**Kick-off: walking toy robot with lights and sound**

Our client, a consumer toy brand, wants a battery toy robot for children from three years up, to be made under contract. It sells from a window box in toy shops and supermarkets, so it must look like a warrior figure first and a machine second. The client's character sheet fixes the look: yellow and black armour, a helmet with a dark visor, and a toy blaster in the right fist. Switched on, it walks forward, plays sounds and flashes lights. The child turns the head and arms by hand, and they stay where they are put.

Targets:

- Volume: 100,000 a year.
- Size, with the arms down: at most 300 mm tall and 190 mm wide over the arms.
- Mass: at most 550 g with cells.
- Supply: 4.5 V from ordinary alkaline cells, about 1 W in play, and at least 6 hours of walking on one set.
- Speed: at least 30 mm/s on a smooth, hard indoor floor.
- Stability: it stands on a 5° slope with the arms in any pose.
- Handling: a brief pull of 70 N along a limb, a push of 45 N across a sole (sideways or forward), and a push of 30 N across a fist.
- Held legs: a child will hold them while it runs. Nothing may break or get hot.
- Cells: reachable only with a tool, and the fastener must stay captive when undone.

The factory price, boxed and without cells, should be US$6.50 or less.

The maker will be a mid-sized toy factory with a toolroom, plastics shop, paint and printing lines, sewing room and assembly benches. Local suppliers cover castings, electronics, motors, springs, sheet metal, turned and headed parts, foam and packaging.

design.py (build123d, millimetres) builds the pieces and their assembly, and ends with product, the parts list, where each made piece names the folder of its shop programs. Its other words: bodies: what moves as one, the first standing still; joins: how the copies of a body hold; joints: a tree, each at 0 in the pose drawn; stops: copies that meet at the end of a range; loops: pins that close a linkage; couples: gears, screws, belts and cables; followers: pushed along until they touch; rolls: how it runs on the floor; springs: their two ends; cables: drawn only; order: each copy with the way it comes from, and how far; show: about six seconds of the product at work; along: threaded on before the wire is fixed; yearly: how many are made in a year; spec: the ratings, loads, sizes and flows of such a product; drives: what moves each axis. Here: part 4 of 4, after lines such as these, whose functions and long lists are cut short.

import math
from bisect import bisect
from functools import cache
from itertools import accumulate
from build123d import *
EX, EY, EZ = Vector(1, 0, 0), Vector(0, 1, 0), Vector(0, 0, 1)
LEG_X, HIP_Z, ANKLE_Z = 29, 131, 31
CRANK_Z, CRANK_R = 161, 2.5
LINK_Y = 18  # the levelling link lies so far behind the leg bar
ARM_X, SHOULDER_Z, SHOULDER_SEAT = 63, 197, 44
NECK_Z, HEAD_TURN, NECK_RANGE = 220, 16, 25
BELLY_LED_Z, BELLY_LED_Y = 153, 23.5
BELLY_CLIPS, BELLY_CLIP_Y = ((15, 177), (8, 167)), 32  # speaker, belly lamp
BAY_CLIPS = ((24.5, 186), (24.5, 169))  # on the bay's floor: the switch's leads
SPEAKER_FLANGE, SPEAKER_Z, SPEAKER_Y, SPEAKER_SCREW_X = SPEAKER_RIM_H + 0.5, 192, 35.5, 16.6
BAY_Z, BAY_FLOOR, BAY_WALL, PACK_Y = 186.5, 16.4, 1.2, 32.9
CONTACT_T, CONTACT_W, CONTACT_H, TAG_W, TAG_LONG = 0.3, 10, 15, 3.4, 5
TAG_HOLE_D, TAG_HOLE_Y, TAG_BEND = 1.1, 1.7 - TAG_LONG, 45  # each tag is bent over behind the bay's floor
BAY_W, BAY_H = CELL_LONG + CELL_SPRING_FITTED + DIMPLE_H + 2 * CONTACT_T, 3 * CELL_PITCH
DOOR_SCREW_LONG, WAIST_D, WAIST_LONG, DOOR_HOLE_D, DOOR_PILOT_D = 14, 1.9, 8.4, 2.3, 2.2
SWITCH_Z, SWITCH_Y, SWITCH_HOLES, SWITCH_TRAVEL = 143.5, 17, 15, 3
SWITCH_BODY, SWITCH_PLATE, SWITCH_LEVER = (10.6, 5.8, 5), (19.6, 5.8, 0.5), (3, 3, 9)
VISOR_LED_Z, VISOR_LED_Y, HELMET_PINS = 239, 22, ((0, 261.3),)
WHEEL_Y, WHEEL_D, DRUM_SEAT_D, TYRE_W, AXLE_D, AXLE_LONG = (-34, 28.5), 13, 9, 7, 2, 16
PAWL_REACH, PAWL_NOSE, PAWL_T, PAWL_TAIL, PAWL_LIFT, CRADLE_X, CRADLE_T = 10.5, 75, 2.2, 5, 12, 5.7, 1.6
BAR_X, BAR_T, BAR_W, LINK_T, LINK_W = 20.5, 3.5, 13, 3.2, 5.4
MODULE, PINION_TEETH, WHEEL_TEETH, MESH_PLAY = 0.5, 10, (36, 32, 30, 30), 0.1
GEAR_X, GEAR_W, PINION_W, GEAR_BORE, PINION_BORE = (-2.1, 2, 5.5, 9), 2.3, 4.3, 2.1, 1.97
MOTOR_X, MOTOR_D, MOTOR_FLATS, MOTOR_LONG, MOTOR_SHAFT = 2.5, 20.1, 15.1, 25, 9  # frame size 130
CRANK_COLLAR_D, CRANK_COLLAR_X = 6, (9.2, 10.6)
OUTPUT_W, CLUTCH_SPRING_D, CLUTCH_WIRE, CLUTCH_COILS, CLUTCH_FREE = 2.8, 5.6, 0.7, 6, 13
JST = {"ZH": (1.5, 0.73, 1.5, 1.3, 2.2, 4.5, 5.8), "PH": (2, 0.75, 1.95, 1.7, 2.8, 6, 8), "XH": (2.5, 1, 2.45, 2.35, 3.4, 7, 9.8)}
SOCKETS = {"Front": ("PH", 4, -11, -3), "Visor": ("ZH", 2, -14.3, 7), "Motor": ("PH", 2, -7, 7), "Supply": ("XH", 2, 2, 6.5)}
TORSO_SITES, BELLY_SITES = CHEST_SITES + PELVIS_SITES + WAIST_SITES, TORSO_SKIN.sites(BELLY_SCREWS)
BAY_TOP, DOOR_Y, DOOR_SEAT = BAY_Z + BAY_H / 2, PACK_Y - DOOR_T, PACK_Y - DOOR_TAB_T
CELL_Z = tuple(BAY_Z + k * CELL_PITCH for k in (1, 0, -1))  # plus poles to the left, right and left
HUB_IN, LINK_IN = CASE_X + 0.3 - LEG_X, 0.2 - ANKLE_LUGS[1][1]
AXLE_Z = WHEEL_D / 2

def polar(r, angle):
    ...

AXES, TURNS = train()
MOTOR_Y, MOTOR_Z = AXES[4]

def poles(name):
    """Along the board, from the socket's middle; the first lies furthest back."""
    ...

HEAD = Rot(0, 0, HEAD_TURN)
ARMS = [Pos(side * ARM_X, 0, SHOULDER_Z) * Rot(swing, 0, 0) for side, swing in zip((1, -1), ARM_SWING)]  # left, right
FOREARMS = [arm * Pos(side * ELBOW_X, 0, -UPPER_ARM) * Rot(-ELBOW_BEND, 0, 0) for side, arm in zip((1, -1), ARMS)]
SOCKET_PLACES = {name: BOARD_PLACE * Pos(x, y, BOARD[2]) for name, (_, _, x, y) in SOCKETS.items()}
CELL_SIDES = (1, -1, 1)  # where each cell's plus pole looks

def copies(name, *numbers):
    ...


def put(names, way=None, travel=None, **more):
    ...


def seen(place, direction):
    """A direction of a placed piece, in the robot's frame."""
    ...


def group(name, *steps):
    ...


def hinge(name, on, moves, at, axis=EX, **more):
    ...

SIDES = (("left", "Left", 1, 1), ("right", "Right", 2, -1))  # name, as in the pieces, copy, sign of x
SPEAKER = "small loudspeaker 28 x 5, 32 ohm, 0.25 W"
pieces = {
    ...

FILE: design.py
    "Door screw": {"bought": "captive tapping screw 2.6 x 14, waisted", "material": "steel", "finish": "zinc steel", "grams": 0.63,
                   "threads": [{"male": True, "d": 2.6, "pitch": -1.17, "from": [0, 0, -WAIST_LONG], "to": [0, 0, -DOOR_SCREW_LONG]}]},
    "Circlip": {"bought": "DIN6799 3.2"},
    "Cell": {"bought": "CELL AA", "grams": 23},  # alkaline
    "Belly lamp": {"bought": "LED 5"},
    "Visor lamp": {"bought": "LED 3"},
    "Friction ring": {"bought": "ORING 10x2"},
    "Shoulder ring": {"bought": "ORING 15x1.5"},
    "Motor": {"bought": "small brushed DC motor 130, 6 V, 12500 rpm, knurled shaft", "material": "steel", "finish": "zinc steel", "grams": 16.6},
    "Motor shaft": {"bought": "small brushed DC motor 130, 6 V, 12500 rpm, knurled shaft", "material": "steel", "finish": "steel", "grams": 0.27},
    "Speaker basket": {"bought": SPEAKER, "material": "zinc steel", "finish": "zinc steel", "grams": 5.2},
    "Speaker cone": {"bought": SPEAKER, "material": "paper or polyester film", "finish": "black", "grams": 0.16, "flexible": True},
    "Speaker gasket": {"bought": SPEAKER, "material": "grey board", "finish": "grey", "grams": 0.08},
    "Speaker terminals": {"bought": SPEAKER, "material": "epoxy board with solder pads", "finish": "green", "grams": 0.03},
    "Switch body": {"bought": "panel slide switch SS-12F15, 1 A 30 V, 3 mm travel", "material": "zinc steel", "finish": "zinc steel", "grams": 1.1},
    "Switch lever": {"bought": "panel slide switch SS-12F15, 1 A 30 V, 3 mm travel", "material": "pom", "finish": "black plastic", "grams": 0.15},
    **{name: {"bought": f"JST {part}", "material": "PA6", "finish": "white plastic", "grams": grams} for name, part, grams in (
        ("Front socket", "PH header B4B-PH-K, 4 poles, 2 A", 0.22), ("Front plug", "PH plug PHR-4 with crimp contacts, 2 A", 0.2),
        ("Visor socket", "ZH header B2B-ZR, 2 poles, 1 A", 0.06), ("Visor plug", "ZH plug ZHR-2 with crimp contacts, 1 A", 0.05),
        ("Motor socket", "PH header B2B-PH-K, 2 poles, 2 A", 0.12), ("Motor plug", "PH plug PHR-2 with crimp contacts, 2 A", 0.1),
        ("Supply socket", "XH header B2B-XH-A, 2 poles, 3 A", 0.25), ("Supply plug", "XH plug XHP-2 with crimp contacts, 3 A", 0.2))},
}

RATIO = math.prod(WHEEL_TEETH) / PINION_TEETH ** 4
TRAIN = (("crank", "Output gear-1"), ("third gear", "Stepped gear 32-1"), ("second gear", "Stepped gear 30-2"), ("first gear", "Stepped gear 30-1"),
         ("motor", "Motor pinion-1"))
bodies = {
    "torso": ["Back shell-1"],
    # Output gear and dog go with the crank as in walking; with the legs blocked the gear rides over the dog and runs on
    "crank": ["Crank shaft-1", "Crank-1", "Crank-2", "Output gear-1", "Clutch dog-1", "Clutch spring-1", "Circlip-1"],
    **{name: [copy] for name, copy in TRAIN[1:4]},
    "motor": ["Motor shaft-1", "Motor pinion-1"],
    "switch": ["Switch lever-1"],
    "head": ["Helmet front-1", "Helmet back-1", "Eyepiece-1", "Visor-1", "Visor lamp-1", "Friction ring-1", *copies("Helmet screw", 1, 2)],
}
joints = [
    *(hinge(name, "torso", name, (0, *at)) for (name, _), at in zip(TRAIN, AXES)),
    {"name": "switch", "type": "slide", "on": "torso", "moves": "switch", "at": [0, SWITCH_Y, SWITCH_Z], "axis": [1, 0, 0],
     "range": [0, SWITCH_TRAVEL]},
    hinge("neck", "torso", "head", (0, 0, NECK_Z), EZ, range=[-NECK_RANGE - HEAD_TURN, NECK_RANGE - HEAD_TURN],
          holds_by=["Friction ring-1", "Back shell-1"]),
]
joins = [
    ["Motor pinion-1", "Motor shaft-1", "press"], ["Crank-1", "Crank shaft-1", "press"], ["Crank-2", "Crank shaft-1", "press"],
    ["Belly lamp-1", "Belly plate-1", "glue"], ["Visor lamp-1", "Visor-1", "glue"], ["Eyepiece-1", "Helmet front-1", "glue"],
    *([f"{shaft} shaft-1", f"Gearbox {half}-1", "press"] for shaft in ("Hip", "Link") for half in ("left", "right")),
    *([f"{kind} contact-{k}", "Back shell-1", "stake"] for kind in ("Bridge", "End") for k in (1, 2)),
    ["Cell spring-1", "Bridge contact-1", "solder"], ["Cell spring-2", "Bridge contact-2", "solder"], ["Cell spring-3", "End contact-2", "solder"],
    *([f"{name} socket-1", "Sound board-1", "solder"] for name in SOCKETS), *([f"{name} plug-1", f"{name} socket-1", "press"] for name in SOCKETS),
    ["Gun outer-1", "Fist half B-2", "snap"],
]
stops = [{"joint": "neck", "at": end * NECK_RANGE - HEAD_TURN, "between": ["Helmet back-1", "Back shell-1"]} for end in (1, -1)]
loops, followers, wheels, limb_steps = [], [], [], []
for (side, Side, k, sign), arm, forearm in zip(SIDES, ARMS, FOREARMS):
    two, out, x = (2 * k - 1, 2 * k), EX * sign, sign * LEG_X
    fists = [f"Fist half A-{k}", f"Fist half B-{k}"][::sign]  # front, back
    arm_shells = [f"{Side} {piece} {half}-1" for piece in ("upper arm", "forearm") for half in ("front", "back")]
    thigh, shin = [f"{Side} thigh front-1", f"{Side} thigh back-1"], [f"{Side} shin inner-1", f"{Side} shin outer-1"]
    bodies[f"{side} arm"] = [*arm_shells, *fists, f"Elbow link-{k}", f"Shoulder ring-{k}", *copies("Upper arm screw", *two),
                             *copies("Forearm screw", *two)]
    bodies[f"{side} leg"] = [f"Leg bar-{k}", *thigh, *shin, f"Knee pad-{k}", f"Knee insert-{k}", *copies("Thigh screw", *two),
                             *copies("Shin screw", *two)]
    bodies[f"{side} link"] = [f"Levelling link-{k}"]
    bodies[f"{side} foot"] = [f"Foot-{k}", f"Sole-{k}", *copies("Sole screw", *two), f"Ankle pin-{k}", f"Link pin-{k}", *copies("Axle", *two)]
    joints += [
        hinge(f"{side} shoulder", "torso", f"{side} arm", (sign * SHOULDER_SEAT, 0, SHOULDER_Z), holds_by=[f"Shoulder ring-{k}", "Back shell-1"]),
        hinge(f"{side} hip", "torso", f"{side} leg", (sign * BAR_X, 0, HIP_Z)),
        hinge(f"{side} ankle", f"{side} leg", f"{side} foot", (x, 0, ANKLE_Z)),
        hinge(f"{side} link", "torso", f"{side} link", (sign * (LEG_X + LINK_IN), LINK_Y, HIP_Z)),
    ]
    loops += [
        {"between": [f"{side} leg", "crank"], "type": "slot", "at": [sign * (BAR_X + BAR_T / 2), 0, CRANK_Z + sign * CRANK_R], "axis": [1, 0, 0],
         "along": [0, 0, 1]},
        {"between": [f"{side} link", f"{side} foot"], "at": [x, LINK_Y, ANKLE_Z], "axis": [1, 0, 0]},
    ]
    joins += [[*fists, "glue"], [f"Knee insert-{k}", f"Knee pad-{k}", "glue"], *([f"Knee pad-{k}", half, "glue"] for half in shin),
              *([f"{pin} pin-{k}", f"Foot-{k}", "press"] for pin in ("Ankle", "Link"))]
    for n, end, y in zip(two, ("front", "rear"), WHEEL_Y):
        wheel_name, pawl_name = f"{side} {end} wheel", f"{side} {end} pawl"
        bodies[wheel_name], bodies[pawl_name] = [f"Ratchet wheel-{n}", f"Tyre-{n}"], [f"Pawl-{n}"]
        joints += [hinge(wheel_name, f"{side} foot", wheel_name, (x, y, AXLE_Z)),
                   hinge(pawl_name, f"{side} foot", pawl_name, (x, y - PAWL_REACH, AXLE_Z), range=[-1, PAWL_LIFT])]
        stops.append({"joint": pawl_name, "at": PAWL_LIFT, "between": [f"Pawl-{n}", f"Sole-{k}"]})
        followers.append({"joint": pawl_name, "between": [f"Pawl-{n}", f"Ratchet wheel-{n}"], "toward": -1})
        wheels.append([wheel_name, f"Tyre-{n}"])
        joins.append([f"Tyre-{n}", f"Ratchet wheel-{n}", "press"])
        limb_steps.append(group(f"wheel {n}", put(f"Ratchet wheel-{n}"), put(f"Tyre-{n}", EX, 12), put(f"Axle-{n}", EX, 20)))
    ahead, fore_ahead = seen(arm, -EY), seen(forearm, -EY)
    limb_steps += [
        group(f"{side} knee", put(f"Knee pad-{k}"), put(f"Knee insert-{k}", EY, 30)),
        group(f"{side} leg", put(f"Sole-{k}"), *(put(f"@wheel {n}", EZ, 20) for n in two), put(copies("Pawl", *two), EZ, 20),
              put(f"Foot-{k}", EZ, 30),
              put(copies("Sole screw", *two), -EZ, 35), put(f"Leg bar-{k}", EZ, 20), put(f"Ankle pin-{k}", out, 30),
              put(f"Levelling link-{k}", EY, 20),
              put(f"Link pin-{k}", out, 30), put(thigh[1], EY, 30), put(thigh[0], -EY, 30), put(copies("Thigh screw", *two), EY, 45),
              put(shin[0], -out, 35),
              put(shin[1], out, 35), put(copies("Shin screw", *two), -out, 40), put(f"@{side} knee", -EY, 25)),
        group(f"{side} fist", put(fists[1]), put(fists[0], fore_ahead, 15)),
        group(f"{side} arm", put(arm_shells[1]), put(f"Elbow link-{k}", ahead, 25), put(arm_shells[0], ahead, 30),
              put(copies("Upper arm screw", *two), -ahead, 40),
              put(f"Shoulder ring-{k}", -out, 14), put(arm_shells[3], -fore_ahead, 30), put(f"@{side} fist", fore_ahead, 25),
              put(arm_shells[2], fore_ahead, 30),
              put(copies("Forearm screw", *two), -fore_ahead, 35), *([put("@gun", fore_ahead, 30)] if sign < 0 else [])),
    ]
bodies["right arm"] += ["Gun inner-1", "Gun outer-1", "Gun barrel-1", *copies("Gun screw", 1, 2)]

FACE = seen(HEAD, -EY)
# Each clamshell is closed in a nest that carries its lower half and what lies in it.
# Greasing and soldering the leads have no steps of their own
order = [
    group("gun", put("Gun outer-1"), put("Gun barrel-1", EX, 25), put("Gun inner-1", EX, 25), put(copies("Gun screw", 1, 2), EX, 25)),
    *limb_steps,
    group("visor", put("Visor-1"), put("Visor lamp-1", -FACE, 40)),
    group("head", put("Helmet front-1"), put("@visor", -FACE, 40), put("Helmet back-1", -FACE, 40), put(copies("Helmet screw", 1, 2), -FACE, 50),
          put("Friction ring-1", -EZ, 12), put("Eyepiece-1", FACE, 15)),
    group("front", put("Belly plate-1"), put("Belly lamp-1", EY, 40), put("Chest-1", -EY, 50), put("Pelvis-1", -EY, 50),
          put(copies("Belly screw", 1, 2, 3), EY, 45),
          put([f"Speaker {part}-1" for part in ("basket", "cone", "gasket", "terminals")], EY, 45), put(copies("Speaker screw", 1, 2), EY, 45)),
    *(group(f"contact {k}", put(plate), put(f"Cell spring-{k}", EX * side, 8))
      for k, plate, side in zip((1, 2, 3), ("Bridge contact-1", "Bridge contact-2", "End contact-2"), CELL_SIDES)),
    group("back", put("Back shell-1"), *(put(f"@contact {k}", EY, 25) for k in (1, 2, 3)), put("End contact-1", EY, 25),
          put(["Switch body-1", "Switch lever-1"], -EY, 35),
          put(copies("Switch screw", 1, 2), -EY, 30)),
    group("motor", put(["Motor-1", "Motor shaft-1"]), put("Motor pinion-1", EX, 10)),
    group("clutch", put("Crank shaft-1"), put("Clutch spring-1", -EX, 30), put("Output gear-1", -EX, 22), put("Clutch dog-1", -EX, 20),
          put("Circlip-1", -EY, 8)),
    group("board", put("Sound board-1"), put([f"{name} socket-1" for name in SOCKETS], EX, 10)),
    # The gearbox
    put("Gearbox right-1"), put("@clutch", EX, 30), put("Crank-2", -EX, 15), put(["Hip shaft-1", "Link shaft-1"], EX, 40),
    put("@motor", EX, 45), put(copies("Gear pin", 1, 2, 3), EX, 35),
    put("Stepped gear 32-1", EX, 25), put("Stepped gear 30-2", EX, 25), put("Stepped gear 30-1", EX, 25),
    put("Gearbox left-1", EX, 40), put(copies("Gearbox screw", 1, 2, 3), -EX, 40), put("Crank-1", EX, 15),
    put("@board", EX, 15), put(copies("Board screw", 1, 2), EX, 20),
    # The body round it
    put("@left leg", EX, 40), put("@right leg", -EX, 40), put("@back", EY, 45), put(copies("Mounting screw", 1, 2), -EY, 50),
    put("@head", -EY, 50), put([f"{name} plug-1" for name in ("Supply", "Motor", "Visor")], path=[[7, 0, 0], [0, -45, 0]]),
    put("@left arm", -EY, 60), put("@right arm", -EY, 60),
    put("Front plug-1", path=[[6, 0, 0], [0, -45, 0]]), put("@front", -EY, 60),  # its leads reach while the front waits 60 mm off
    put(copies("Torso screw", *range(1, len(TORSO_SITES) + 1)), EY, 60), put(copies("Cell", 1, 2, 3), EY, 20),
    put("Battery door-1", (0, 0.5, -0.87), 20, turn={"at": [0, DOOR_Y, BAY_TOP], "axis": [1, 0, 0], "angle": 20}), put("Door screw-1", EY, 18),
]

# One rail: 4.5 V from three AA cells; 0.22 A walking, 0.4 A with the clutch slipping, 0.5 to 0.65 A with the motor stalled.
# It runs from the plus contact through the slide switch, which cuts everything, to the supply socket of the sound board,
# with a resettable fuse (holds 0.35 A, trips at 0.7 A) and a MOSFET against reversed cells.
# From there: the motor by the motor socket (0.15 A), behind a resettable fuse of its own (holds 0.2 A, trips at 0.4 A) that a stall
# opens, and that lets 0.9 W heat the winding at most; the visor lamp by the visor socket, and the belly lamp and the speaker (50 mA)
# by the front socket. The sound chip flashes both lamps (10 mA each). All leads are 28 AWG.
TAG_OUT, TAG_IN = polar(TAG_LONG - BAY_WALL - 0.3, 90 - TAG_BEND)
TAG_X, TAG_Y, PIN_Y = BAY_W / 2 - CONTACT_T / 2 + TAG_OUT, BAY_FLOOR - BAY_WALL - TAG_IN - 0.3, SWITCH_Y - SWITCH_BODY[2] - 1.8
BAY_LEAD_Y, BELLY_LEAD_Y = BAY_FLOOR - BAY_WALL - 1.5, -BELLY_CLIP_Y - 1.5


def lead(colour, *points):
    """Points are (x, y, z, direction) on the torso, or (place on the head, direction)."""
    through = [["head", list((HEAD * Pos(p[0])).position), list(seen(HEAD, Vector(p[1])))] if len(p) == 2 else ["torso", list(p[:3]), list(p[3])]
               for p in points]
    return {"d": 0.8, "finish": f"{colour} plastic", "through": through}


def from_plug(name, pole, way):
    """A lead's first two points: it leaves its pole, and turns up or down."""
    x, y, z = (SOCKET_PLACES[name] * Pos(poles(name)[pole], 0.5, JST[SOCKETS[name][0]][-1])).position
    return (x, y, z, EX), (x + 3, y, z + 3 * way, EZ * way)


cables = [
    lead("red", (TAG_X, TAG_Y, CELL_Z[0], -EY), (TAG_X - 1.5, 9, CELL_Z[0] - 4, -EZ), *((x + 0.38, BAY_LEAD_Y, z, -EZ) for x, z in BAY_CLIPS),
         (20.5, BAY_LEAD_Y, 161, (-0.3, 0, -1)), (16, 12.5, 149, (-1, 0, -0.8)), (3.2, PIN_Y, SWITCH_Z, -EX)),
    lead("red", *from_plug("Supply", 0, -1), (27, 1, 192, (-0.4, 1, 0)), (24.5, 9, 192, (0, 1, -0.2)),
         *((x - 0.38, BAY_LEAD_Y, z, -EZ) for x, z in BAY_CLIPS), (19.5, BAY_LEAD_Y, 161.5, (-0.3, 0, -1)), (12, 12.5, 150.5, (-1, 0, -0.4)),
         (0, PIN_Y, SWITCH_Z + 0.8, -EZ)),
    lead("black", *from_plug("Supply", 1, -1), (25, -1, 194, (-0.4, 1, 0)), (21.5, 8.5, 194, (-0.5, 1, 0)), (14, 12, 193, -EX), (-18, 12, 190, -EX),
         (1.5 - TAG_X, 9, CELL_Z[2] + 4, -EZ), (-TAG_X, TAG_Y, CELL_Z[2], EY)),
]
for pole, (colour, side) in enumerate((("red", 1), ("black", -1))):
    (speaker_x, speaker_z), (lamp_x, lamp_z), off = *BELLY_CLIPS, 0.38 * side
    cables += [
        # The front's leads hang in loops ahead of the hood, and are gripped before their solder joints.
        lead("white", *from_plug("Front", 2 + pole, -1), (22 + off, -17, 182, (-0.4, 0.2, -1)), (17 + off, -14.5, 160, -EZ), (17 + off, -19, 153, -EY),
             (17 + off, -25, 162, (0, -0.3, 1)), (speaker_x + off, BELLY_LEAD_Y, speaker_z - 2, EZ), (speaker_x + off, BELLY_LEAD_Y, speaker_z + 2, EZ),
             (12 + off, -30.2, 190, (-0.2, 0, 1)), (7, -30.2, SPEAKER_Z + 9.5 - side, -EX),
             (1.35 * side, 4 - SPEAKER_Y, SPEAKER_Z + 9 - 0.5 * side, (-1, -0.4, 0))),
        lead(colour, *from_plug("Front", pole, -1), (23.5 + off, -14.5, 180, (-0.3, 0, -1)), (21 + off, -14, 163, -EZ), (21 + off, -18, 158, -EY),
             (20 + off, -24, 167, (-0.1, -0.3, 1)), (14, -30.5, 173 + off, (-1, -0.4, 0)), (lamp_x + off, BELLY_LEAD_Y, lamp_z, -EZ),
             (8 + off, -28, 157, (0, 1, -0.8)), (6, 4 - BELLY_LED_Y, BELLY_LED_Z - 0.6 + 0.5 * side, -EX),
             (1.25 * side, 4.6 - BELLY_LED_Y, BELLY_LED_Z - 0.3 + 0.3 * side, -EX)),
        lead(colour, *from_plug("Visor", pole, 1), (22, -19 + side, 210.5, (-1, 1, 0)), (5, -1 + side, 210.5, (-1, 0.4, 0)), (0, side, 215, EZ),
             ((-side * 0.8, 0, 225), EZ), ((-1.25 * side, -8, VISOR_LED_Z - 1), (0, -1, 0.3)), ((-1.25 * side, 5 - VISOR_LED_Y, VISOR_LED_Z), -EY)),
        lead(colour, *from_plug("Motor", pole, 1), (22, -17 + side, 209.2, -EX), (0, -16 + side, 209.2, -EX),
             (-22, MOTOR_Y + 2 * side, 208, (-1, 0, -0.3)), (-29.5, MOTOR_Y + 6.6 * side, MOTOR_Z + 4, -EZ),
             (MOTOR_X - MOTOR_LONG - 3, MOTOR_Y + 6.6 * side, MOTOR_Z, EX)),
    ]

STRIDE = 4 * (HIP_Z - ANKLE_Z) * CRANK_R / (CRANK_Z - HIP_Z)  # for each turn of the crank
product = {
    "name": "Walking toy robot",
    "yearly": 100000,
    "pieces": pieces,
    "bodies": bodies,
    "joins": joins,
    "joints": joints,
    "loops": loops,
    "couples": [{"follows": pinion[0], "drive": wheel[0], "ratio": -teeth / PINION_TEETH, "between": [pinion[1], wheel[1]]}
                for wheel, pinion, teeth in zip(TRAIN, TRAIN[1:], WHEEL_TEETH)],
    "followers": followers,
    "springs": [{"copy": "Clutch spring-1", "from": ["crank", [GEAR_X[0] + OUTPUT_W, 0, CRANK_Z]], "to": ["crank", [CRANK_COLLAR_X[0], 0, CRANK_Z]]}],
    "stops": stops,
    # At 4.5 V the motor gives 0.6 mN m at 7300 rpm, and the train passes on 65%; walking asks 0.009 N m at the crank.
    # The peak is the most that the clutch passes; on fresh cells the stalled motor would give 0.14 N m.
    "drives": [{"joint": "crank", "by": ["Motor-1", "Motor shaft-1"], "rated": round(0.0006 * RATIO * 0.65, 3), "peak": 0.1,
                "speed": round(7300 * 6 / RATIO), "brake": False}],
    "rolls": {"along": [0, -1, 0], "wheels": wheels},
    "cables": cables,
    "order": order,
    "show": [
        {"move": {"switch": SWITCH_TRAVEL}, "seconds": 0.3},
        {"light": True, "seconds": 0.2},
        {"move": {"crank": 720, "roll": 2 * STRIDE}, "seconds": 1.7, "steady": True},
        {"move": {"right shoulder": -110, "left shoulder": -60, "neck": -35}, "seconds": 1.2},
        {"move": {"crank": 1800, "roll": 5 * STRIDE}, "seconds": 2.6, "steady": True},
    ],
    "spec": {"size": [168, None, 266], "grams": 420, "volts": 4.5, "watts": 1,
             # A child's pull along a limb, and its push across one
             "loads": [{"on": "Sole-2", "newtons": 70, "way": [0, 0, -1]}, {"on": "Left forearm front-1", "newtons": 70, "way": [0, 0, -1]},
                       {"on": "Sole-1", "newtons": 45, "way": [1, 0, 0]}, {"on": "Sole-1", "newtons": 45, "way": [0, -1, 0]},
                       {"on": "Fist half A-1", "newtons": 30, "way": [1, 0, 0]}]},
}
